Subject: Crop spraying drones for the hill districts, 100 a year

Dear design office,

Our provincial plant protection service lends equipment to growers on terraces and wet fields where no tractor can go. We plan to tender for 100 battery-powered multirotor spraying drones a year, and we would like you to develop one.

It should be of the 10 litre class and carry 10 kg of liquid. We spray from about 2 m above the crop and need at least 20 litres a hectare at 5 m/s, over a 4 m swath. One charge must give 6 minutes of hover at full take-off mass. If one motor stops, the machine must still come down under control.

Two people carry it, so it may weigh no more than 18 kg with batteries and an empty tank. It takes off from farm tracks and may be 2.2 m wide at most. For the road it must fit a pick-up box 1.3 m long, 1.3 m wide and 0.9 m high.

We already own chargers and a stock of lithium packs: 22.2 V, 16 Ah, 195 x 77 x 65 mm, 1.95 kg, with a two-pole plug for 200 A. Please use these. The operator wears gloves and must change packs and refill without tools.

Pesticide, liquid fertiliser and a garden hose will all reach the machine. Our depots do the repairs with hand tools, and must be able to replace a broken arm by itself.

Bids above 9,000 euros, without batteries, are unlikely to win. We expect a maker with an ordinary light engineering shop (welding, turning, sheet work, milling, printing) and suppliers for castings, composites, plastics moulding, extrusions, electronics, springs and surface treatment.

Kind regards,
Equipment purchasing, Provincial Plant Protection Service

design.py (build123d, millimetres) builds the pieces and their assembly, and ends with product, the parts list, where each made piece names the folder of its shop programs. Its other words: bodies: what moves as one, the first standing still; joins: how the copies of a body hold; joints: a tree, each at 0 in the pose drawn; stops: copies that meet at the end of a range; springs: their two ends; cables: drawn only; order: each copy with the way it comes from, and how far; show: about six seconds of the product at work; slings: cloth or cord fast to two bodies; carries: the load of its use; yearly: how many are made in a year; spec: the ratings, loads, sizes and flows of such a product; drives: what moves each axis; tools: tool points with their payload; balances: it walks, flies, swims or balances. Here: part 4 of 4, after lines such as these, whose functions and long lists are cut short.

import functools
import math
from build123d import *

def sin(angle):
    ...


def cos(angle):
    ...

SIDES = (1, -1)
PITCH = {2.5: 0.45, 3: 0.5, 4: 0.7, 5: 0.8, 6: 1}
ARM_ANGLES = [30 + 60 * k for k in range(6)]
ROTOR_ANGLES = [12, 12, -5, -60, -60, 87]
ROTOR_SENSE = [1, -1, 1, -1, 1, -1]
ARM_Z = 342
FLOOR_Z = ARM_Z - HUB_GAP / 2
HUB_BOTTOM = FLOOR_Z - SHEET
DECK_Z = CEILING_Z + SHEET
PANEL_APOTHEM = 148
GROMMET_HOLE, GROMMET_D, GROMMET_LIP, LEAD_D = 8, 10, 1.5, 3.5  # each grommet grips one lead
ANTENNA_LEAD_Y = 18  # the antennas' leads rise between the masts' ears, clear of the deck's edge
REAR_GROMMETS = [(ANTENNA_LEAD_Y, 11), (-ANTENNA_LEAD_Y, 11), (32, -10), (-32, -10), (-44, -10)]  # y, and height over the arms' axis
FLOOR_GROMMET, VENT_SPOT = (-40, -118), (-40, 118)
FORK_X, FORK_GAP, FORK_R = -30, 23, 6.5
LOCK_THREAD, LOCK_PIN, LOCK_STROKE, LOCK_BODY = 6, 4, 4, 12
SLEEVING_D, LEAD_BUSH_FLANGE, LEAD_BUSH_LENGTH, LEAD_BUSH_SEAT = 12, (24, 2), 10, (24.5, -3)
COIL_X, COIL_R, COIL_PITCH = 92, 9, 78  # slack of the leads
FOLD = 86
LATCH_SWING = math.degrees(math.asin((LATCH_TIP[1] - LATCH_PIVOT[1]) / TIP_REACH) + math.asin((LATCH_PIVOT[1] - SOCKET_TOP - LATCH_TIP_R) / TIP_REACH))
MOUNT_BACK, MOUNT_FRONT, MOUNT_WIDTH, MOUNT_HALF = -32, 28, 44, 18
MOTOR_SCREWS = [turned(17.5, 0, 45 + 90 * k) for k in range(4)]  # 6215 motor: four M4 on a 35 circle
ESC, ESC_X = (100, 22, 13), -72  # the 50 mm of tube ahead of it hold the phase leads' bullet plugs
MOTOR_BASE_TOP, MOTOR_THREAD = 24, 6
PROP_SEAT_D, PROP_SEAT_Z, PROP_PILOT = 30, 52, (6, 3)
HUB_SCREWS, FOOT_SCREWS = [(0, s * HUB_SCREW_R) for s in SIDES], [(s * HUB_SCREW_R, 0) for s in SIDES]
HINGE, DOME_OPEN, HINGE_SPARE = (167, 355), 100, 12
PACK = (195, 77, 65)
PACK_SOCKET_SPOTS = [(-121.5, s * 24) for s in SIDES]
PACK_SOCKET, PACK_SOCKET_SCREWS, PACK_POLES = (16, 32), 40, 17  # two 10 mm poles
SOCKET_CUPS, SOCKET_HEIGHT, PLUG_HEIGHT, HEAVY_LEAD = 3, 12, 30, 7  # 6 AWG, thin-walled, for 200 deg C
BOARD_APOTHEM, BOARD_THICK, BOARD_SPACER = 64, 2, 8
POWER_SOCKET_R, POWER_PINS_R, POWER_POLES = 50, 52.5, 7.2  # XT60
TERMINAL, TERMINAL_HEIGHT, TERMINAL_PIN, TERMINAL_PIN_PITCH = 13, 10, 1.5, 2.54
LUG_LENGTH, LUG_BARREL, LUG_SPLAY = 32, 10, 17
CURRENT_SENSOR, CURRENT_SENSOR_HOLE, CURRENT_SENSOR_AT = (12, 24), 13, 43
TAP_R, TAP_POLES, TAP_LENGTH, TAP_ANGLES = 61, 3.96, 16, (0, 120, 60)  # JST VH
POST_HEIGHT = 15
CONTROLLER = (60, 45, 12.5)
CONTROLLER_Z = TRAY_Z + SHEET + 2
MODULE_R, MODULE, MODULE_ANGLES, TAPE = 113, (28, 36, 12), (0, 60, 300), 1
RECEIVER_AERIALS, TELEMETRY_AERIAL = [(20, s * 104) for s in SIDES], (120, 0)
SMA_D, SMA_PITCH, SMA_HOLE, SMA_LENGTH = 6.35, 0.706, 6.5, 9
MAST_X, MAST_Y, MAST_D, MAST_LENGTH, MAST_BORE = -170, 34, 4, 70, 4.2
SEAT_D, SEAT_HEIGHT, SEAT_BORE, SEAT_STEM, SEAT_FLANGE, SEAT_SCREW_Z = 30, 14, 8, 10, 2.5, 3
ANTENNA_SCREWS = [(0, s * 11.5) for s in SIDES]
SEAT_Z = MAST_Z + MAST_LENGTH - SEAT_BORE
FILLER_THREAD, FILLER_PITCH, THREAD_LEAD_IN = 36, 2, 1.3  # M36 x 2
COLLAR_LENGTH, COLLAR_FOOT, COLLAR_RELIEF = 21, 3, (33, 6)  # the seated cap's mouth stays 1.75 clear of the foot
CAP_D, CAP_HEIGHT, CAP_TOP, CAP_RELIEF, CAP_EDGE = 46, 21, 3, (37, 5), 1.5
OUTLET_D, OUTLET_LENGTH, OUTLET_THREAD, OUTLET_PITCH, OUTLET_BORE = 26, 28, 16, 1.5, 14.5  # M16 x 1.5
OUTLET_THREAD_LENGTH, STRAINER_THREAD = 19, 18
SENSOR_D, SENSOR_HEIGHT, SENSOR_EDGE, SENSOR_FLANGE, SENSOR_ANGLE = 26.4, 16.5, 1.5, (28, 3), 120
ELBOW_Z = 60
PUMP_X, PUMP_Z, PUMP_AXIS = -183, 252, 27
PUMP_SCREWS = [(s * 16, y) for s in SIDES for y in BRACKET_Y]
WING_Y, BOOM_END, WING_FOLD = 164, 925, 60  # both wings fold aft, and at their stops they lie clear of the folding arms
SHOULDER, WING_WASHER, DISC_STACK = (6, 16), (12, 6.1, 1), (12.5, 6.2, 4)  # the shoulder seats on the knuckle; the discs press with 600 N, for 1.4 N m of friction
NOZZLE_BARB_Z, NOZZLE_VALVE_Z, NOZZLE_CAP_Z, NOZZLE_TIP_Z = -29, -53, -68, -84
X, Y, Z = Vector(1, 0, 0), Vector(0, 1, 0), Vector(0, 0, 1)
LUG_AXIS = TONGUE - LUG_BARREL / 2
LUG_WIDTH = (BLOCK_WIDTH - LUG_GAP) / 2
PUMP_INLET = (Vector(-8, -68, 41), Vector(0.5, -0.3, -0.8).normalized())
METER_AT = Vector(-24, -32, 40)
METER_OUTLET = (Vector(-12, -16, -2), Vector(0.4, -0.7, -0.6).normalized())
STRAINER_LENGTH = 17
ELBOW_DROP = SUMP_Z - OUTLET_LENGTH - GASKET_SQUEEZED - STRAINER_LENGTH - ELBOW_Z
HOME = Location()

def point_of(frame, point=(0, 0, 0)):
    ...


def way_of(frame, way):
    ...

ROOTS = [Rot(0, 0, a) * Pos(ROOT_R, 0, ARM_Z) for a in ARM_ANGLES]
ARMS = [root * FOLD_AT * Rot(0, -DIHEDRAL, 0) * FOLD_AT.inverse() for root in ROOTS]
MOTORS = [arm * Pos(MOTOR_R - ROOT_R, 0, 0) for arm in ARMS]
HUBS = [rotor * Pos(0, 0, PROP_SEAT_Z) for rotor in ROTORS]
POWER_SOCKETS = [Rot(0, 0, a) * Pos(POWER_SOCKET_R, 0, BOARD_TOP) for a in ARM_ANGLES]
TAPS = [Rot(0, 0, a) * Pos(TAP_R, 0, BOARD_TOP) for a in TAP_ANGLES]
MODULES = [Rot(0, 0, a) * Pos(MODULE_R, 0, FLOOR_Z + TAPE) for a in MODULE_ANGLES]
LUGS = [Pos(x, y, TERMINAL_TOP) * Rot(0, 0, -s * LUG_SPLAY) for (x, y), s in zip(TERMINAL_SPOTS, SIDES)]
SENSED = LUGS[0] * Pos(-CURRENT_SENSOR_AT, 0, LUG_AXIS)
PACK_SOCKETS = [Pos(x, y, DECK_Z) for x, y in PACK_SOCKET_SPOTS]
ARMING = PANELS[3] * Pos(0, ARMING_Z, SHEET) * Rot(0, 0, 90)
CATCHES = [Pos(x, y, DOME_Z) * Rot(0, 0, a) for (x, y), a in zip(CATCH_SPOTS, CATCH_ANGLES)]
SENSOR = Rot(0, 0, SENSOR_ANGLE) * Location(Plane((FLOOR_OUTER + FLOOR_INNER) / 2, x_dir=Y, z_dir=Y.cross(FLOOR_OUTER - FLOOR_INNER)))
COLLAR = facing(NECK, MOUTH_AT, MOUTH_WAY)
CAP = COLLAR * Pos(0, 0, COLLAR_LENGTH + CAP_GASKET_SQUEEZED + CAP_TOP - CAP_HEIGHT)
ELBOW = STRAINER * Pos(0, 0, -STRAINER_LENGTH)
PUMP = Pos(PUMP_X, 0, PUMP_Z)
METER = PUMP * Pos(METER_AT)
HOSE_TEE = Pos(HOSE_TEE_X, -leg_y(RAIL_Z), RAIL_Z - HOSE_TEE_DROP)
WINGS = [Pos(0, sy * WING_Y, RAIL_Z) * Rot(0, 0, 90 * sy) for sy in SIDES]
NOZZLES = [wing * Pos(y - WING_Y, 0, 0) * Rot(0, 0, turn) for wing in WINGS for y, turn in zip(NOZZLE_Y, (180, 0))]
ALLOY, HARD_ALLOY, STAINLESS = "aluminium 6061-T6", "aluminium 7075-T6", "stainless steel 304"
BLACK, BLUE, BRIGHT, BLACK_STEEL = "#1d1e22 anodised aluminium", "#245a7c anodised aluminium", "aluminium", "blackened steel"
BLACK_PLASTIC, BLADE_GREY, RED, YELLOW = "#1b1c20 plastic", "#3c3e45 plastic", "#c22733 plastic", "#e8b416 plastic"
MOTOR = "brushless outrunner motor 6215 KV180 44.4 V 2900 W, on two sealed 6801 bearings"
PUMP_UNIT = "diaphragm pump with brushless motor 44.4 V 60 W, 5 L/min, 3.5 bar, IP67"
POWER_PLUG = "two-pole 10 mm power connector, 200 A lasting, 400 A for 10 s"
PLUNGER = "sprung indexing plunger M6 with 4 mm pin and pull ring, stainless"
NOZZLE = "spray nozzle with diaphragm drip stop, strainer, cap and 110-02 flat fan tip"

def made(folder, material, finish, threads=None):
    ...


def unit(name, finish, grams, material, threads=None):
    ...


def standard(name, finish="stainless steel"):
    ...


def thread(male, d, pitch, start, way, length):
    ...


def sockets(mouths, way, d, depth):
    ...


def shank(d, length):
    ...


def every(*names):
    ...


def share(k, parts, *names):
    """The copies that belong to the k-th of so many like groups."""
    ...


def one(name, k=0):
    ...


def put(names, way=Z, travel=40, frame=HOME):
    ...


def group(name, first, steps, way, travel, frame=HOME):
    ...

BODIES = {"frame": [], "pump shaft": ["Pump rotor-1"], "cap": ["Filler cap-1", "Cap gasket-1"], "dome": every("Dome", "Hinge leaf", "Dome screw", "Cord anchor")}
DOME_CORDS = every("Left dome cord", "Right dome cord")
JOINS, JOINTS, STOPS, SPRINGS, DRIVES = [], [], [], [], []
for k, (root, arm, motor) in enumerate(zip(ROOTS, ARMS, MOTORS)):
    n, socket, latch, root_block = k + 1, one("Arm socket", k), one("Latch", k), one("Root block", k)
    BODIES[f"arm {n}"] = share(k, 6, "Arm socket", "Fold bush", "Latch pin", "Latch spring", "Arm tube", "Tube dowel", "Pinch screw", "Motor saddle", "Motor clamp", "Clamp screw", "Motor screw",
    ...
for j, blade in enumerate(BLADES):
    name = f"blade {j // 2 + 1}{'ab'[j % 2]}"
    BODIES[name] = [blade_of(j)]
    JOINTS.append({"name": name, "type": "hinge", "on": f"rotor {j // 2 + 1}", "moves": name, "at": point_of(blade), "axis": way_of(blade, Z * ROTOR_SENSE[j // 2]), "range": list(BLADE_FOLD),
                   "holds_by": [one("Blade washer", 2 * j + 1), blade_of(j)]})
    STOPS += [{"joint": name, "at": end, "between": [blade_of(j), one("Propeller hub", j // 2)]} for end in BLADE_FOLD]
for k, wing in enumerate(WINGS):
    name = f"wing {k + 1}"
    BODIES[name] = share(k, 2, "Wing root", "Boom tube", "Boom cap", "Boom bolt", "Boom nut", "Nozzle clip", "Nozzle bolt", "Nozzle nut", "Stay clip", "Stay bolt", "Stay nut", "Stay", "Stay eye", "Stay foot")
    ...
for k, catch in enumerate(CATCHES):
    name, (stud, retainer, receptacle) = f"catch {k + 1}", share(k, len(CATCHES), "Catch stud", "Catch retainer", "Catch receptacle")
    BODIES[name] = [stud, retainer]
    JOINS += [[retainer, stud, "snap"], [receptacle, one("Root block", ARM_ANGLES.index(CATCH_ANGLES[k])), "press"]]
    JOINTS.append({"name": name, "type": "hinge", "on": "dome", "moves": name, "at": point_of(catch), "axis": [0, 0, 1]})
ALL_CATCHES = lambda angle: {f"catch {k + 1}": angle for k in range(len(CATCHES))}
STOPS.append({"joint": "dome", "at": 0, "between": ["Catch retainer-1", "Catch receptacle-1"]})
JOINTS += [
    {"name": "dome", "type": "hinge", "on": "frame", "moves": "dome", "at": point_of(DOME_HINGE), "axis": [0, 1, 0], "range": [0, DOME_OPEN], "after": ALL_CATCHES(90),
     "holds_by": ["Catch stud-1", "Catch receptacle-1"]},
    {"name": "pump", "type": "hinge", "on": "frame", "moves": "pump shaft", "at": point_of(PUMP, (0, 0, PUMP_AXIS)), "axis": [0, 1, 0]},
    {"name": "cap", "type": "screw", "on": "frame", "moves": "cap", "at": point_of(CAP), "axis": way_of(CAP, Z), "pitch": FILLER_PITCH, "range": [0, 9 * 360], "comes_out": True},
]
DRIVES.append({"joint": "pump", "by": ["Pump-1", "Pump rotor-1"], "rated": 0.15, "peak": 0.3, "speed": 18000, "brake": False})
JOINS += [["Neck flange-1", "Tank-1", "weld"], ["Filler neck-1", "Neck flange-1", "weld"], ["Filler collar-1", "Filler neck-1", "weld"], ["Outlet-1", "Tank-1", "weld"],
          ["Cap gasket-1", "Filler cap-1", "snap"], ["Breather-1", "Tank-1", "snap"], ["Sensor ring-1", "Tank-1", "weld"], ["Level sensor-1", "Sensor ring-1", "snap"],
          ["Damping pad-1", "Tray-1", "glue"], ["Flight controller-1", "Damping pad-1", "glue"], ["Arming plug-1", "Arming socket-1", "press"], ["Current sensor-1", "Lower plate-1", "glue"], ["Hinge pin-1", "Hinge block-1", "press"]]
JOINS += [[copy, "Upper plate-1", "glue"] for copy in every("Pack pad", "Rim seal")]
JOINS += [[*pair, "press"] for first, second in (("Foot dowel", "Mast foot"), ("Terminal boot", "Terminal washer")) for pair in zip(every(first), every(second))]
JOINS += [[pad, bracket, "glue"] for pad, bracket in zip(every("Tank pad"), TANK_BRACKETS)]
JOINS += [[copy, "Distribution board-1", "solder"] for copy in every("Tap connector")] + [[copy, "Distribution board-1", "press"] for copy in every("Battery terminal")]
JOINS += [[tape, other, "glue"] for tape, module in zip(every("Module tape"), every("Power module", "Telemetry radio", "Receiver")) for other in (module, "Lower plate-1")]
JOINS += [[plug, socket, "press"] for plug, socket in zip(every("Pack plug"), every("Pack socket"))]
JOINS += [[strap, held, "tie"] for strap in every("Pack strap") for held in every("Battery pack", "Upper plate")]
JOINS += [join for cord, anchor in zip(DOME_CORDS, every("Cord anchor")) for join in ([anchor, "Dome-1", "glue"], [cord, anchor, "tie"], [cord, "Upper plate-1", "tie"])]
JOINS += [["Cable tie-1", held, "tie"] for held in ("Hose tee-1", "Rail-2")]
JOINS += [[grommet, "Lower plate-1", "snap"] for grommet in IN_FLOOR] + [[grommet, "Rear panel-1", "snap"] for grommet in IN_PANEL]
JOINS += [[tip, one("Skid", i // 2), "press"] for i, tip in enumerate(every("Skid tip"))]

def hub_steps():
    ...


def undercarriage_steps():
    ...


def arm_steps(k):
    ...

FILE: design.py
def closing_steps():
    steps = [put(every(name), Z, 50) for name in ("Tray", "Tray screw", "Damping pad", "Flight controller")]
    steps += [put("Battery pack-1", Z, 70), put("Battery pack-2", Z, 70), {"put": every("Pack strap"), "in_place": "tied"}, put(every("Pack plug"), Z, 70), put("Rim seal-1", Z, 100), put(every("Catch retainer"), Z, 15)]
    steps += group("dome", "Dome-1", [put("Hinge leaf-1", -Z, 20), put(every("Dome screw"), Z, 20), put(every("Cord anchor"), -Z, 50)], Z, 160)
    steps += [put("Hinge pin-1", Y, 45), {"put": DOME_CORDS, "in_place": "tied"}]
    steps += [{**put(stud, Z, 20), "turn": {"at": point_of(catch), "axis": [0, 0, 1], "angle": 90}} for stud, catch in zip(every("Catch stud"), CATCHES)]
    for k in range(2):
        head = [put(one("Satellite antenna", k)), put(share(k, 2, "Antenna screw"), -Z, 15), put(one("Mast", k), -Z, 15), put(one("Seat screw", k), -X, 10)]
        steps += group(f"mast {k + 1}", one("Antenna seat", k), head, Z, 30) + [put(one("Thumb screw", k), -X, 15)]
    return steps + group("cap", "Filler cap-1", [put("Cap gasket-1", -Z, 25, CAP)], Z, 25, CAP) + [put("Arming plug-1", -X, 25)]


def station(body, frame, point, way):
    return [body, point_of(frame, point), way_of(frame, way)]


def fixed(*rows):
    return [station("frame", HOME, row[:3], row[3:]) for row in rows]


def cable(d, colour, *through):
    return {"d": d, "finish": f"{colour} rubber", "through": list(through)}


def arm_cables(k):
    body, root, motor, plug = f"arm {k + 1}", ROOTS[k], MOTORS[k], POWER_SOCKETS[k]
    across_hinge = lambda y, z: [station("frame", root, (FORK_X - 10, y, z), X), station(body, ARMS[k], (56, y, z), X)]

    def run(y, z, phase):
        """Three loose turns in the tube hold the 40 mm that the fold draws out."""
        phases = [phase + 90 * i for i in range(13)]
        coil = [station(body, ARMS[k], (COIL_X + COIL_PITCH * i / 4, COIL_R * cos(a), COIL_R * sin(a)), (COIL_PITCH / math.tau, -COIL_R * sin(a), COIL_R * cos(a))) for i, a in enumerate(phases)]
        return [*across_hinge(y, z), *coil, station(body, motor, (ESC_X - ESC[0] / 2, 0.8 * COIL_R * cos(phase + 35), 0.55 * COIL_R * sin(phase + 35)), X)]

    leads = [cable(4.5, colour, station("frame", plug, (32, s * POWER_POLES / 2, 4), X), station("frame", root, (-72, s * 2.6 - 4, -4), (1, 0, 0.1)), *run(s * 2.3, -1, -90 + 60 * s))
             for colour, s in zip(("red", "black"), SIDES)]
    side = 1 if k < 3 else -1
    port = station("frame", HOME, (20 * round(cos(ARM_ANGLES[k])), side * CONTROLLER[1] / 2, CONTROLLER_Z + 6), (0.5 * round(cos(ARM_ANGLES[k])), side, 0))
    leads.append(cable(2.5, "white", port, station("frame", root, (-90, 0, 11), (1, 0, -0.12)), *run(0, 2.8, 90)))
    # Stiff braided sleeving, gripped by the lead bush, carries the three leads over the hinge and pushes their slack back into the tube
    leads.append(cable(SLEEVING_D, "black", *across_hinge(0, 0)))
    return leads + [cable(3.5, "black", station(body, motor, (ESC_X + ESC[0] / 2, 1.7 * y, -1), X), station(body, motor, (18, y, -1), X), station(body, motor, (31.3, y, 12), Z), station(body, motor, (31.3, y, 19.7), Z))
                    for y in (-4, 0, 4)]


def hub_cables():
    port, back, front, pole = CONTROLLER_Z + 6, -CONTROLLER[0] / 2, CONTROLLER[0] / 2, PACK_POLES / 2
    tap = lambda i: station("frame", TAPS[i], (TAP_LENGTH, 0, 4.5), X)
    cup = lambda socket, y, way: station("frame", socket, (0, y, -SOCKET_CUPS), way)
    leads = []
    for s, socket, lug, colours in zip(SIDES, PACK_SOCKETS, LUGS, (("red", "black"), ("black", "red"))):
        leads += [cable(HEAVY_LEAD, colour, station("frame", socket, (0, y, PLUG_HEIGHT), Z), *fixed((-PACK[0] / 2, s * PACK_SOCKET_SPOTS[0][1] + y, DECK_Z + PLUG_HEIGHT + 25, 1, 0, 0)))
                  for colour, y in zip(colours, (s * pole, -s * pole))]
        leads.append(cable(HEAVY_LEAD, colours[0], cup(socket, s * pole, -Z), *[station("frame", lug, (-x, 0, LUG_AXIS), X) for x in (CURRENT_SENSOR_AT + 11, LUG_LENGTH)]))
        leads.append(cable(HEAVY_LEAD, colours[1], cup(socket, -s * pole, -Z), cup(ARMING, s * pole, Z)))
    leads += [cable(LEAD_D, "red", tap(i), station("frame", MODULES[j], (-MODULE[0] / 2, 0, 10), X)) for i, j in ((0, 0), (2, 1))]
    for y, frame in zip((0, 14, -14), MODULES):
        side = -1 if y > 0 else 1
        leads.append(cable(2.5, "black", *fixed((front, y, port, 1, 0, 0)), station("frame", frame, (-42, 10 * side, 25), (1, side * abs(y) / -70, -0.45)), station("frame", frame, (-MODULE[0] / 2, 10 * side, 9), (1, 0, -0.3))))
    leads.append(cable(2.5, "black", station("frame", SENSED, (0, CURRENT_SENSOR[1] / 2, -10), Y), *fixed((-72, 46, 327, 1, 0.2, 0), (-30, 82, 326, 1, 0.6, 0), (20, 88, 326, 1, -0.3, 0), (50, 62, 326, 1, -1, 0), (80, 28, 326, 1, -0.8, 0)),
                       station("frame", MODULES[0], (-MODULE[0] / 2, 14, 3), (1, -0.3, 0))))
    # Coaxial leads from the aerials to the radios
    stub, receiver_top = DECK_Z - SMA_LENGTH + 1.5, lambda y: station("frame", MODULES[2], (6, y, MODULE[2]), -Z)
    (far_x, far_y), (near_x, near_y) = RECEIVER_AERIALS
    leads += [cable(2, "black", *fixed((near_x + SMA_D / 2, near_y, stub, 1, 0, 0)), receiver_top(-8)),
              cable(2, "black", *fixed((far_x + SMA_D / 2, far_y, stub, 1, 0, 0), (90, 58, 358, 0.5, -1, 0), (106, 0, 358, 0, -1, 0), (92, -60, 358, -0.4, -1, 0)), receiver_top(8)),
              cable(2, "black", *fixed((TELEMETRY_AERIAL[0], SMA_D / 2, stub, 0, 1, 0), (102, 62, 356, -0.6, 1, 0)), station("frame", MODULES[1], (6, -8, MODULE[2]), -Z))]
    # Through the rear panel, outward
    through_rear = lambda i: [(x, REAR_GROMMETS[i][0], ARM_Z + REAR_GROMMETS[i][1], -1, 0, 0) for x in (5 - PANEL_APOTHEM, -4 - PANEL_APOTHEM)]
    for i, s in enumerate(SIDES):
        leads.append(cable(LEAD_D, "black", *fixed((back, 12 * s, port, -1, 0, 0), (-108, s * 24, 354, -1, 0, 0), *through_rear(i), (MAST_X, s * ANTENNA_LEAD_Y, 370, 0, 0, 1),
                                                   (-160, s * 20, 420, 0.2, 0, 1), (MAST_X + 13, s * (MAST_Y - 13), SEAT_Z + SEAT_HEIGHT, 0, 0, 1))))
    return leads + [
        cable(LEAD_D, "black", tap(1), *fixed((-60, 88, 331, -1, 0, -0.3), (-86, 64, 326, -0.6, -1, 0), (-116, 36, 329, -1, -0.4, 0.15), *through_rear(2), (PUMP_X, 26, PUMP_Z + PUMP_AXIS + 23, 0, 0, -1))),
        cable(LEAD_D, "white", *fixed((back, 0, port, -1, 0, 0), (-68, -3, 354, -1, 0, -0.25), (-102, -11, 339, -1, -0.55, -0.4), (-124, -26, 332, -1, -0.6, 0), *through_rear(3), (PUMP_X + 5, -30, PUMP_Z + 52, 0, 0, -1))),
        cable(LEAD_D, "black", *fixed((back, -6, port, -1, 0, 0), (-66, -9, 355, -1, -0.1, -0.35), (-94, -12, 333, -1, -0.6, -0.6), (-116, -33, 327, -1, -0.9, 0), *through_rear(4), (-195, -38, 326, -1, 0.2, -0.3),
                                      (PUMP_X - 35, -32, PUMP_Z + 53, 0, 0, -1))),
        cable(LEAD_D, "#a5461f", station("frame", SENSOR, (SENSOR_D / 2, 0, SENSOR_HEIGHT / 2), X),
              *fixed((-56, 12, 117, -0.1, -1, 0), (-62, -76, 122, 0, -1, 0.2), (-64, -112, 160, -0.3, -1, 1), (-76, -136, 182, -1, -0.1, 0.5), (-96, -134, 210, -0.1, 0.1, 1), (-96, -112, 282, 0, 0.3, 1),
                     (-92, -104, 304, 0.4, 0.3, 1), (-78, -105, 314, 1, -0.3, 0), (-55, -114, 304.5, 1, -0.3, 0), (*FLOOR_GROMMET, HUB_BOTTOM - 2, 0, 0, 1), (*FLOOR_GROMMET, FLOOR_Z + 4, 0, 0, 1),
                     (-48, -90, 349, -0.2, 1, 0.2), (-50, -40, 351, 0.1, 1, 0.05), (back, -18, port, 1, 0, 0))),
    ]


def hoses():
    (inlet, down), (outlet, away) = PUMP_INLET, METER_OUTLET
    barb_of = lambda j, x, way: station(f"wing {j // 2 + 1}", NOZZLES[j], (x, 0, NOZZLE_BARB_Z), way)
    lines = [
        cable(10, "#d8d6cc", station("frame", PUMP, inlet + down * 18, down), *fixed((-156, -108, 238, 0.55, -0.35, -0.8), (-133, -120, 196, 0.25, 0.15, -1), (-108, -82, 150, 0.1, 0.4, -1), (-90, -40, 88, 0.5, 0.6, -0.6),
                                                                                     (-34, 0, ELBOW_Z, 1, 0, 0), (-26, 0, ELBOW_Z, 1, 0, 0))),
        cable(8, "#d8d6cc", station("frame", METER, outlet + away * 15, away), *fixed((-170, -110, 236, 0.55, -0.3, -0.8), (-140, -116, 186, 0.5, 0.2, -0.9), (-112, -120, 148, 1, -0.5, -0.6)), station("frame", HOSE_TEE, (-16, 0, 0), X)),
        cable(8, "#d8d6cc", station("frame", HOSE_TEE, (0, -16, 0), -Y), station("wing 2", WINGS[1], (170, 0, -32), X), barb_of(2, 22, -X)),
        cable(8, "#d8d6cc", station("frame", HOSE_TEE, (0, 16, 0), Y), *fixed((-46, -98, 126, 0.3, 1, -0.7), (2, -48, 103, 0.7, 0.7, -0.1), (36, 100, 112, 0, 1, 0.1)), station("wing 1", WINGS[0], (170, 0, -32), X), barb_of(0, 22, -X)),
    ]
    return lines + [cable(8, "#d8d6cc", barb_of(j, -22, -X), barb_of(j + 1, -22, X)) for j in (0, 2)]


PEAK_THRUST = 117
SOCKET_THREADS = sockets([(0, s * PACK_SOCKET_SCREWS / 2, 0) for s in SIDES], Z, 3, 5)
ALL_ROTORS = lambda turns: {f"rotor {k + 1}": 360 * turns for k in range(6)}
ALL_ARMS = lambda joint, angle: {f"{joint} {k + 1}": angle for k in range(6)}
ALL_BLADES = lambda angle: {f"blade {k + 1}{half}": s * sense * angle for k, sense in enumerate(ROTOR_SENSE) for half, s in zip("ab", SIDES)}
ACROSS_ARMS = {f"rotor {k + 1}": 360 * 7 + sense * (a + 90 - turn) % 360 for k, (a, turn, sense) in enumerate(zip(ARM_ANGLES, ROTOR_ANGLES, ROTOR_SENSE))}
BOTH_WINGS = lambda angle: {"wing 1": angle, "wing 2": angle}

product = {
    "name": "Six-rotor crop spraying drone",
    "yearly": 100,
    "pieces": {
        "Lower plate": made("lower_plate", ALLOY, BLACK),
        "Upper plate": made("upper_plate", ALLOY, BLACK),
        "Side panel": made("side_panel", ALLOY, BLACK),
        "Front panel": made("front_panel", ALLOY, BLACK),
        "Rear panel": made("rear_panel", ALLOY, BLACK),
        "Grommet": unit("closed rubber grommet 3.5 x 8 x 2", "black rubber", 0.4, "rubber EPDM"),
        "Bay vent": unit("push-in membrane vent IP67, for an 8 mm hole", "black rubber", 0.6, "rubber EPDM"),
        "Standoff": made("standoff", ALLOY, "#b3202a anodised aluminium"),
        "Standoff screw": standard("ISO7380 M3x8"),
        "Root block": made("root_block", ALLOY, BLACK),
        "Top screw": standard("ISO7380 M4x10"),
        "Bottom screw": standard("ISO7380 M4x10"),
        "Distribution board": made("distribution_board", "FR4", "green plastic"),
        "Board spacer": unit("hexagon spacer M3 x 8, tapped through", "brass", 1.3, "brass C360", sockets([(0, 0, 0)], Z, 3, BOARD_SPACER)),
        "Board screw": standard("ISO7380 M3x20"),
        "Power socket": unit("XT60PW-F board socket 60 A", YELLOW, 4, "PA6"),
        "Power plug": unit("XT60 cable plug 60 A", YELLOW, 4, "PA6"),
        "Battery terminal": unit("press-fit screw terminal M6, 25 pins, 250 A lasting", "tin", 13, "brass C360", sockets([(0, 0, TERMINAL_HEIGHT)], -Z, 6, TERMINAL_HEIGHT - 1)),
        "Current sensor": unit("Hall ring current sensor 400 A, 5 V, self-adhesive", BLACK_PLASTIC, 16, "PA6"),
        "Cable lug": unit("crimp ring lug M6 for 6 AWG, with shrink sleeve", "tin", 8, "copper"),
        "Terminal washer": unit("conical spring washer DIN 6796 M6", "steel", 1.4, "stainless spring steel 301"),
        "Terminal screw": standard("ISO7380 M6x10"),
        "Terminal boot": unit("rubber terminal boot M6", "black rubber", 1, "rubber EPDM"),
        "Tap connector": unit("JST VH side-entry header with latching plug, 2 poles, 10 A", "white plastic", 2, "PA6"),
        "Tray post": unit("hexagon spacer M3 x 15, tapped through", "brass", 2.4, "brass C360", sockets([(0, 0, 0)], Z, 3, POST_HEIGHT)),
        "Tray": made("tray", ALLOY, BLACK),
        "Tray screw": standard("ISO7380 M3x8"),
        "Damping pad": unit("self-adhesive damping foam pad 54 x 39 x 2", "grey foam", 1, "foam"),
        "Flight controller": unit("flight controller 5 V 3 W with gyroscopes, accelerometers and barometer", "#9aa0a6 anodised aluminium", 60, ALLOY),
        "Module tape": unit("double-sided foam tape 26 x 34 x 1", "grey foam", 0.3, "foam"),
        "Power module": unit("power module, 60 V to 5 V 3 A, with fuse, voltage sensor and current sensor input", BLACK, 30, ALLOY),
        "Telemetry radio": unit("telemetry radio 433 MHz 12 V 1 W", BLACK_PLASTIC, 22, "ABS"),
        "Receiver": unit("control receiver 2.4 GHz 5 V 0.5 W, for two aerials", BLACK_PLASTIC, 15, "ABS"),
        "Receiver aerial": unit("sleeve dipole aerial 2.4 GHz on an SMA bulkhead with lead", BLACK_PLASTIC, 9, "ABS", [thread(True, SMA_D, SMA_PITCH, (0, 0, 0), -Z, SMA_LENGTH)]),
        "Telemetry aerial": unit("helical quarter-wave aerial 433 MHz on an SMA bulkhead with lead", BLACK_PLASTIC, 12, "ABS", [thread(True, SMA_D, SMA_PITCH, (0, 0, 0), -Z, SMA_LENGTH)]),
        "Aerial nut": unit("SMA bulkhead nut 1/4-36", "brass", 0.4, "brass C360", [thread(False, SMA_D, SMA_PITCH, (0, 0, 0), Z, 2)]),
        "Arming socket": unit(f"panel socket of a {POWER_PLUG}, arming", BLACK_PLASTIC, 34, "PA6", SOCKET_THREADS),
        "Arming plug": unit(f"anti-spark loop plug of a {POWER_PLUG}, main disconnect", BLACK_PLASTIC, 40, "PA6"),
        "Socket screw": standard("ISO7380 M3x6"),
        "Pack socket": unit(f"panel socket of a {POWER_PLUG}", YELLOW, 34, "PA6", SOCKET_THREADS),
        "Pack plug": unit(f"cable plug of a {POWER_PLUG}", YELLOW, 28, "PA6"),
        "Pack pad": made("pack_pad", "foam", "black foam"),
        "Battery pack": unit("lithium polymer battery pack 6S 22.2 V 16 Ah 25C with protection monitor and thermistor", "#3a4f7a plastic", 1950, "PVC"),
        "Pack strap": unit("hook-and-loop strap 20 x 500", "black fabric", 12, "fabric"),
        "Rim seal": made("rim_seal", "foam", "black foam"),
        "Hinge block": made("hinge_block", ALLOY, BLACK),
        "Hinge block screw": standard("ISO7380 M4x10"),
        "Hinge leaf": made("hinge_leaf", ALLOY, BLACK),
        "Hinge pin": standard("ISO2338 4x40"),
        "Catch receptacle": unit("quarter-turn receptacle with ramps and detent, knurled to press in a 10 mm hole", "stainless steel", 4, STAINLESS),
        "Catch stud": unit("quarter-turn wing stud, 6 mm", BLACK_STEEL, 4, STAINLESS),
        "Catch retainer": unit("push-on retainer for a 6 mm quarter-turn stud", "black rubber", 0.1, "rubber EPDM"),
        "Dome": made("dome", "ASA", "#fa5f1e plastic"),
        "Dome screw": standard("ISO7380 M4x8"),
        "Cord anchor": unit("self-adhesive cord anchor 25 x 25 on acrylic foam tape, 250 N", BLACK_PLASTIC, 2, "PA6"),
        "Left dome cord": unit("braided polyester cord 2 mm, 900 N", "black fabric", 1, "fabric"),
        "Right dome cord": unit("braided polyester cord 2 mm, 900 N", "black fabric", 1, "fabric"),
        "Mast foot": made("mast_foot", ALLOY, BLUE),
        "Mast foot screw": standard("ISO7380 M4x8"),
        "Foot dowel": standard("ISO2338 2.5x6"),
        "Mast": made("mast", HARD_ALLOY, BLACK),
        "Thumb screw": unit("knurled thumb screw M3 x 6", BLACK_STEEL, 2, STAINLESS, shank(3, 6)),
        "Antenna seat": made("antenna_seat", ALLOY, BLUE),
        "Seat screw": standard("ISO4026 M3x4"),
        "Antenna screw": standard("ISO7380 M2.5x6"),
        "Satellite antenna": unit("satellite antenna with compass 5 V 0.3 W", "#2c3550 plastic", 28, "ABS", sockets([(x, y, 0) for x, y in ANTENNA_SCREWS], Z, 2.5, 4.5)),
        "Fold pin": made("fold_pin", "alloy steel 42CrMo4", "nickel"),
        "Pin clip": standard("DIN6799 4"),
        "Lock body": unit(PLUNGER, BLACK_STEEL, 5, STAINLESS, shank(LOCK_THREAD, LUG_WIDTH - 0.3)),
        "Lock pin": unit(PLUNGER, BLACK_STEEL, 3, STAINLESS),
        "Lead bush": unit("push-in rubber cable bush with rounded mouth, 12 in a 20 mm hole", "black rubber", 3, "rubber EPDM"),
        "Arm socket": made("arm_socket", ALLOY, BRIGHT),
        "Fold bush": unit("plain bush 5 x 7 x 8, outside r7", "bronze", 1.2, "sintered bronze"),
        "Latch": made("latch", ALLOY, BRIGHT),
        "Latch pin": standard("ISO2338 3x18"),
        "Latch spring": made("latch_spring", STAINLESS, "stainless steel"),
        "Arm tube": made("arm_tube", ALLOY, "#33363f anodised aluminium"),
        "Tube dowel": standard("ISO2338 3x6"),
        "Pinch screw": standard("ISO4762 M4x16"),
        "Motor saddle": made("motor_saddle", ALLOY, BLACK),
        "Motor clamp": made("motor_clamp", ALLOY, BLACK),
        "Mount dowel": standard("ISO2338 3x6"),
        "Clamp screw": standard("ISO4762 M3x14"),
        "Motor screw": standard("ISO7380 M4x10"),
        "End cover": made("end_cover", "PA12", BLACK_PLASTIC),
        "Cover screw": standard("ISO7380 M2.5x8"),
        "Speed controller": unit("potted in-tube brushless speed controller 12S 60 A, 80 A peak", "#b3202a anodised aluminium", 55, ALLOY),
        "Heat bridge": made("heat_bridge", ALLOY, BRIGHT),
        "Bridge screw": standard("ISO7380 M3x6"),
        "Motor base": unit(MOTOR, BLACK, 52, ALLOY, sockets([(x, y, MOUNT_HALF) for x, y in MOTOR_SCREWS], Z, 4, MOTOR_THREAD + 1)),
        "Motor stator": unit(MOTOR, "copper", 160, "copper"),
        "Motor bell": unit(MOTOR, BLACK, 75, ALLOY, sockets([(x, y, PROP_SEAT_Z) for x, y in HUB_SCREWS + FOOT_SCREWS], -Z, 3, 7)),
        "Motor magnets": unit(MOTOR, "nickel", 42, "sintered steel"),
        "Motor bearing outer": unit(MOTOR, "steel", 4, "bearing steel 100Cr6"),
        "Motor bearing inner": unit(MOTOR, "steel", 2, "bearing steel 100Cr6"),
        "Propeller hub": made("propeller_hub", ALLOY, BRIGHT),
        "Hub plate": made("hub_plate", ALLOY, BRIGHT),
        "Hub screw": standard("ISO7380 M3x22"),
        "Hub foot screw": standard("ISO7380 M3x10"),
        "Blade CCW": made("blade_ccw", "PA6-GF30", BLADE_GREY),
        "Blade CW": made("blade_cw", "PA6-GF30", BLADE_GREY),
        "Blade sleeve": made("blade_sleeve", "stainless steel 303", "stainless steel"),
        "Blade washer": unit("shim washer DIN 988 10 x 16 x 0.5", "stainless steel", 0.5, STAINLESS),
        "Wave spring": unit("crest-to-crest wave spring 11 x 15, 4 free, 25 N/mm", "stainless steel", 0.4, "stainless spring steel 301"),
        "Blade bolt": standard("ISO7380 M4x20"),
        "Blade nut": standard("ISO4035 M4"),
        "Leg socket": made("leg_socket", HARD_ALLOY, BLACK),
        "Leg flange screw": standard("ISO7380 M4x16", BLACK_STEEL),
        "Leg top screw": standard("ISO4762 M4x10"),
        "Leg": made("leg", HARD_ALLOY, BLACK),
        "Tee": made("tee", "PA12", BLACK_PLASTIC),
        "Rail": made("rail", ALLOY, BLACK),
        "Skid": made("skid", ALLOY, BLACK),
        "Skid tip": made("skid_tip", "rubber EPDM", "#d9323c rubber"),
        "Tank": made("tank", "HDPE", BLACK_PLASTIC),
        "Neck flange": made("neck_flange", "HDPE", BLACK_PLASTIC),
        "Filler neck": made("filler_neck", "HDPE", BLACK_PLASTIC),
        "Filler collar": made("filler_collar", "HDPE", BLACK_PLASTIC, [thread(True, FILLER_THREAD, FILLER_PITCH, (0, 0, COLLAR_LENGTH), -Z, COLLAR_LENGTH - COLLAR_FOOT - COLLAR_RELIEF[1])]),
        "Filler cap": made("filler_cap", "PP", "#2f4f8f plastic", [thread(False, FILLER_THREAD, FILLER_PITCH, (0, 0, 0), Z, CAP_HEIGHT - CAP_TOP - CAP_RELIEF[1])]),
        "Cap gasket": made("cap_gasket", "rubber EPDM", "black rubber"),
        "Outlet": made("outlet", "HDPE", BLACK_PLASTIC),
        "Outlet gasket": made("outlet_gasket", "rubber EPDM", "black rubber"),
        "Sensor ring": made("sensor_ring", "HDPE", BLACK_PLASTIC),
        "Level sensor": unit("capacitive level sensor 5 V, reads through the wall", BLACK_PLASTIC, 12, "ABS"),
        "Breather": unit("push-in tank breather with hood and anti-spill valve, for a 12 mm hole", "black rubber", 9, "rubber EPDM"),
        "Strainer": unit("line strainer 50 mesh M16 x 1.5", BLACK_PLASTIC, 12, "PP", [thread(True, OUTLET_THREAD, OUTLET_PITCH, (0, 0, 0), Z, STRAINER_THREAD), thread(False, 12, 1.5, (0, 0, -STRAINER_LENGTH), Z, 9)]),
        "Elbow": unit("push-fit elbow M12 x 1.5 with sealing ring, for 10 mm hose", "#b7a68f nickel", 32, "brass CW617N", [thread(True, 12, 1.5, (0, 0, 0), Z, 8)]),
        "Tank bracket A": made("tank_bracket_a", "PA12", BLACK_PLASTIC),
        "Tank bracket B": made("tank_bracket_b", "PA12", BLACK_PLASTIC),
        "Tank pad": made("tank_pad", "foam", "black foam"),
        "Pump bracket": made("pump_bracket", ALLOY, BLACK),
        "Bracket screw": standard("ISO7380 M4x10"),
        "Pump": unit(PUMP_UNIT, BLACK_PLASTIC, 310, "PA6-GF30", sockets([(x, y, 0) for x, y in PUMP_SCREWS], Z, 4, 7.5) + [thread(False, 10, 1, METER_AT, X, 8)]),
        "Pump rotor": unit(PUMP_UNIT, "steel", 80, STAINLESS),
        "Pump screw": standard("ISO7380 M4x16"),
        "Flow meter": unit("turbine flow meter 5 V, 0.3 to 6 L/min, with sealing ring", "#27304a plastic", 28, "acetal (POM)", [thread(True, 10, 1, (0, 0, 0), X, 7)]),
        "Hose tee": unit("push-fit tee for 8 mm hose", BLACK_PLASTIC, 8, "acetal (POM)"),
        "Cable tie": unit("cable tie 3.6 x 100", BLACK_PLASTIC, 0.5, "PA6"),
        "Knuckle": made("knuckle", ALLOY, BLACK),
        "Wing root": made("wing_root", HARD_ALLOY, BLACK),
        "Wing washer": unit("thrust washer 6 x 12 x 1", "brass", 0.7, "brass C260"),
        "Wing spring washer": unit("stack of five disc springs DIN 2093 A 12.5, face to face, 5 free", "steel", 2.5, "stainless spring steel 301"),
        "Wing screw": unit("shoulder screw ISO 7379, 6 x 16, M5", "stainless steel", 7, STAINLESS, [thread(True, 5, PITCH[5], (0, 0, -SHOULDER[1]), -Z, 9.5)]),
        "Boom tube": made("boom_tube", HARD_ALLOY, BRIGHT),
        "Boom cap": unit("round tube plug for 12 x 1", BLACK_PLASTIC, 0.6, "LDPE"),
        "Nozzle clip": made("boom_clip", "PA12", "white plastic"),
        "Stay clip": made("boom_clip", "PA12", BLACK_PLASTIC),
        "Stay": made("stay", ALLOY, BRIGHT),
        "Stay eye": made("stay_eye", "PA12", BLACK_PLASTIC),
        "Stay foot": made("stay_foot", "PA12", "white plastic"),
        "Stay post": made("stay_post", ALLOY, BRIGHT),
        "Post washer": standard("ISO7089 M3"),
        "Post screw": standard("ISO4762 M3x35"),
        "Tee nozzle body": unit(NOZZLE, BLACK_PLASTIC, 24, "acetal (POM)"),
        "End nozzle body": unit(NOZZLE, BLACK_PLASTIC, 23, "acetal (POM)"),
        "Valve button": unit(NOZZLE, RED, 1, "acetal (POM)"),
        "Red nozzle cap": unit(NOZZLE, RED, 5, "acetal (POM)"),
        "Black nozzle cap": unit(NOZZLE, BLACK_PLASTIC, 5, "acetal (POM)"),
        "Nozzle tip": unit(NOZZLE, "stainless steel", 4, STAINLESS),
        "Leg bolt": standard("ISO7380 M3x25"),
        "Leg nut": standard("ISO10511 M3"),
        "Rail bolt": standard("ISO7380 M3x25"),
        "Rail nut": standard("ISO10511 M3"),
        "Rail tee bolt": standard("ISO7380 M3x25"),
        "Rail tee nut": standard("ISO10511 M3"),
        "Skid bolt": standard("ISO7380 M3x25"),
        "Skid nut": standard("ISO10511 M3"),
        "Skid tee bolt": standard("ISO7380 M3x25"),
        "Skid tee nut": standard("ISO10511 M3"),
        "Knuckle bolt": standard("ISO7380 M3x30"),
        "Knuckle nut": standard("ISO10511 M3"),
        "Boom bolt": standard("ISO7380 M3x18"),
        "Boom nut": standard("ISO10511 M3"),
        "Nozzle bolt": standard("ISO7380 M3x16"),
        "Nozzle nut": standard("ISO10511 M3"),
        "Stay bolt": standard("ISO7380 M3x16"),
        "Stay nut": standard("ISO10511 M3"),
    },
    "bodies": BODIES,
    "joins": JOINS,
    "joints": JOINTS,
    "stops": STOPS,
    "springs": SPRINGS,
    "slings": [[cord, "frame", "dome"] for cord in DOME_CORDS],
    "drives": DRIVES,
    "tools": [{"on": "Tank-1", "at": [0, 0, 221], "payload_kg": 10}],
    "carries": [{"on": ["Tank-1"], "newtons": 100}],
    "balances": True,
    #   A Hall ring on the plus lead gives the flight controller the sum, by way of the power module.
    #   The packs' series link runs through the arming plug, so pulling that cuts every drive.
    #   Pack sockets -> 6 AWG -> distribution board -> a 60 A fuse and an XT60 for each arm -> 12 AWG pair -> speed controller (60 A, 80 peak) -> three phase leads -> motor.
    #   No fuse lies in the common path: a fault in one arm blows its own, and five rotors and the flight controller run on.
    #   Board -> 5 A fuse -> JST VH -> two-core lead -> pump (2 A, its driver is built in). Board -> 2 A fuse -> JST VH -> two-core lead -> power module.
    # 12 V: 1 A fuse -> step-down converter on the board -> JST VH -> two-core lead -> telemetry radio.
    # 5 V 3 A: power module -> flight controller -> receiver, both satellite antennas with their compasses, flow meter, level sensor.
    # Signals: flight controller -> white leads -> each speed controller and the pump's speed input. The receiver carries the motor-kill command; it has two aerials and the radio one, on coaxial leads.
    # No motor has an encoder or a brake. Liquid: sump -> strainer -> elbow -> 10 mm hose -> pump -> flow meter -> 8 mm hose -> tee -> two nozzles on each wing, 0.8 L/min each at 3 bar.
    # Air enters the tank by the breather. Signal leads end in plugs, phase leads in bullet plugs, and each hose has a clip on its barb; none of these is drawn
    "cables": [lead for k in range(6) for lead in arm_cables(k)] + hub_cables() + hoses(),
    "order": hub_steps() + undercarriage_steps() + [step for k in range(6) for step in arm_steps(k)] + closing_steps(),
    "show": [
        {"move": ALL_ROTORS(1), "seconds": 0.8},
        {"move": {**ALL_ROTORS(7), "pump": 2160}, "seconds": 2.5, "steady": True},
        {"move": {**ACROSS_ARMS, **ALL_CATCHES(90)}, "seconds": 0.5},
        {"move": {**BOTH_WINGS(WING_FOLD), **ALL_BLADES(90), **ALL_ARMS("latch", LATCH_SWING), "dome": DOME_OPEN}, "seconds": 0.9},
        {"move": ALL_ARMS("fold", FOLD), "seconds": 0.9},
        {"move": ALL_ARMS("lock", LOCK_STROKE), "seconds": 0.2},
        {"move": ALL_ARMS("lock", 0), "seconds": 0.2},
        {"move": ALL_ARMS("fold", 0), "seconds": 0.8},
        {"move": {**BOTH_WINGS(0), **ALL_BLADES(0), **ALL_ARMS("latch", 0), "dome": 0}, "seconds": 0.8},
        {"move": ALL_CATCHES(0), "seconds": 0.2},
    ],
    # Screws in metal threads without a lock nut take thread locker; the cross bolts through tubes and printed sleeves are only drawn snug and work in shear.
    "spec": {
        "grams": 14200,
        "volts": 44.4,
        "loads": [{"on": hub, "newtons": PEAK_THRUST, "way": way_of(frame, Z), "at": point_of(frame)} for hub, frame in zip(every("Propeller hub")[:2], HUBS)],
        "flows": [{"of": "water", "bar": 0.02, "in": point_of(COLLAR, (0, 0, COLLAR_LENGTH - 3)), "out": point_of(ELBOW, (-23, 0, -ELBOW_DROP)), "bore": 7},
                  {"of": "water", "bar": 3.5, "in": point_of(NOZZLES[1], (-20, 0, NOZZLE_BARB_Z)), "out": point_of(NOZZLES[1], (0, 0, NOZZLE_TIP_Z - 1.5)), "bore": 1}],
    },
}
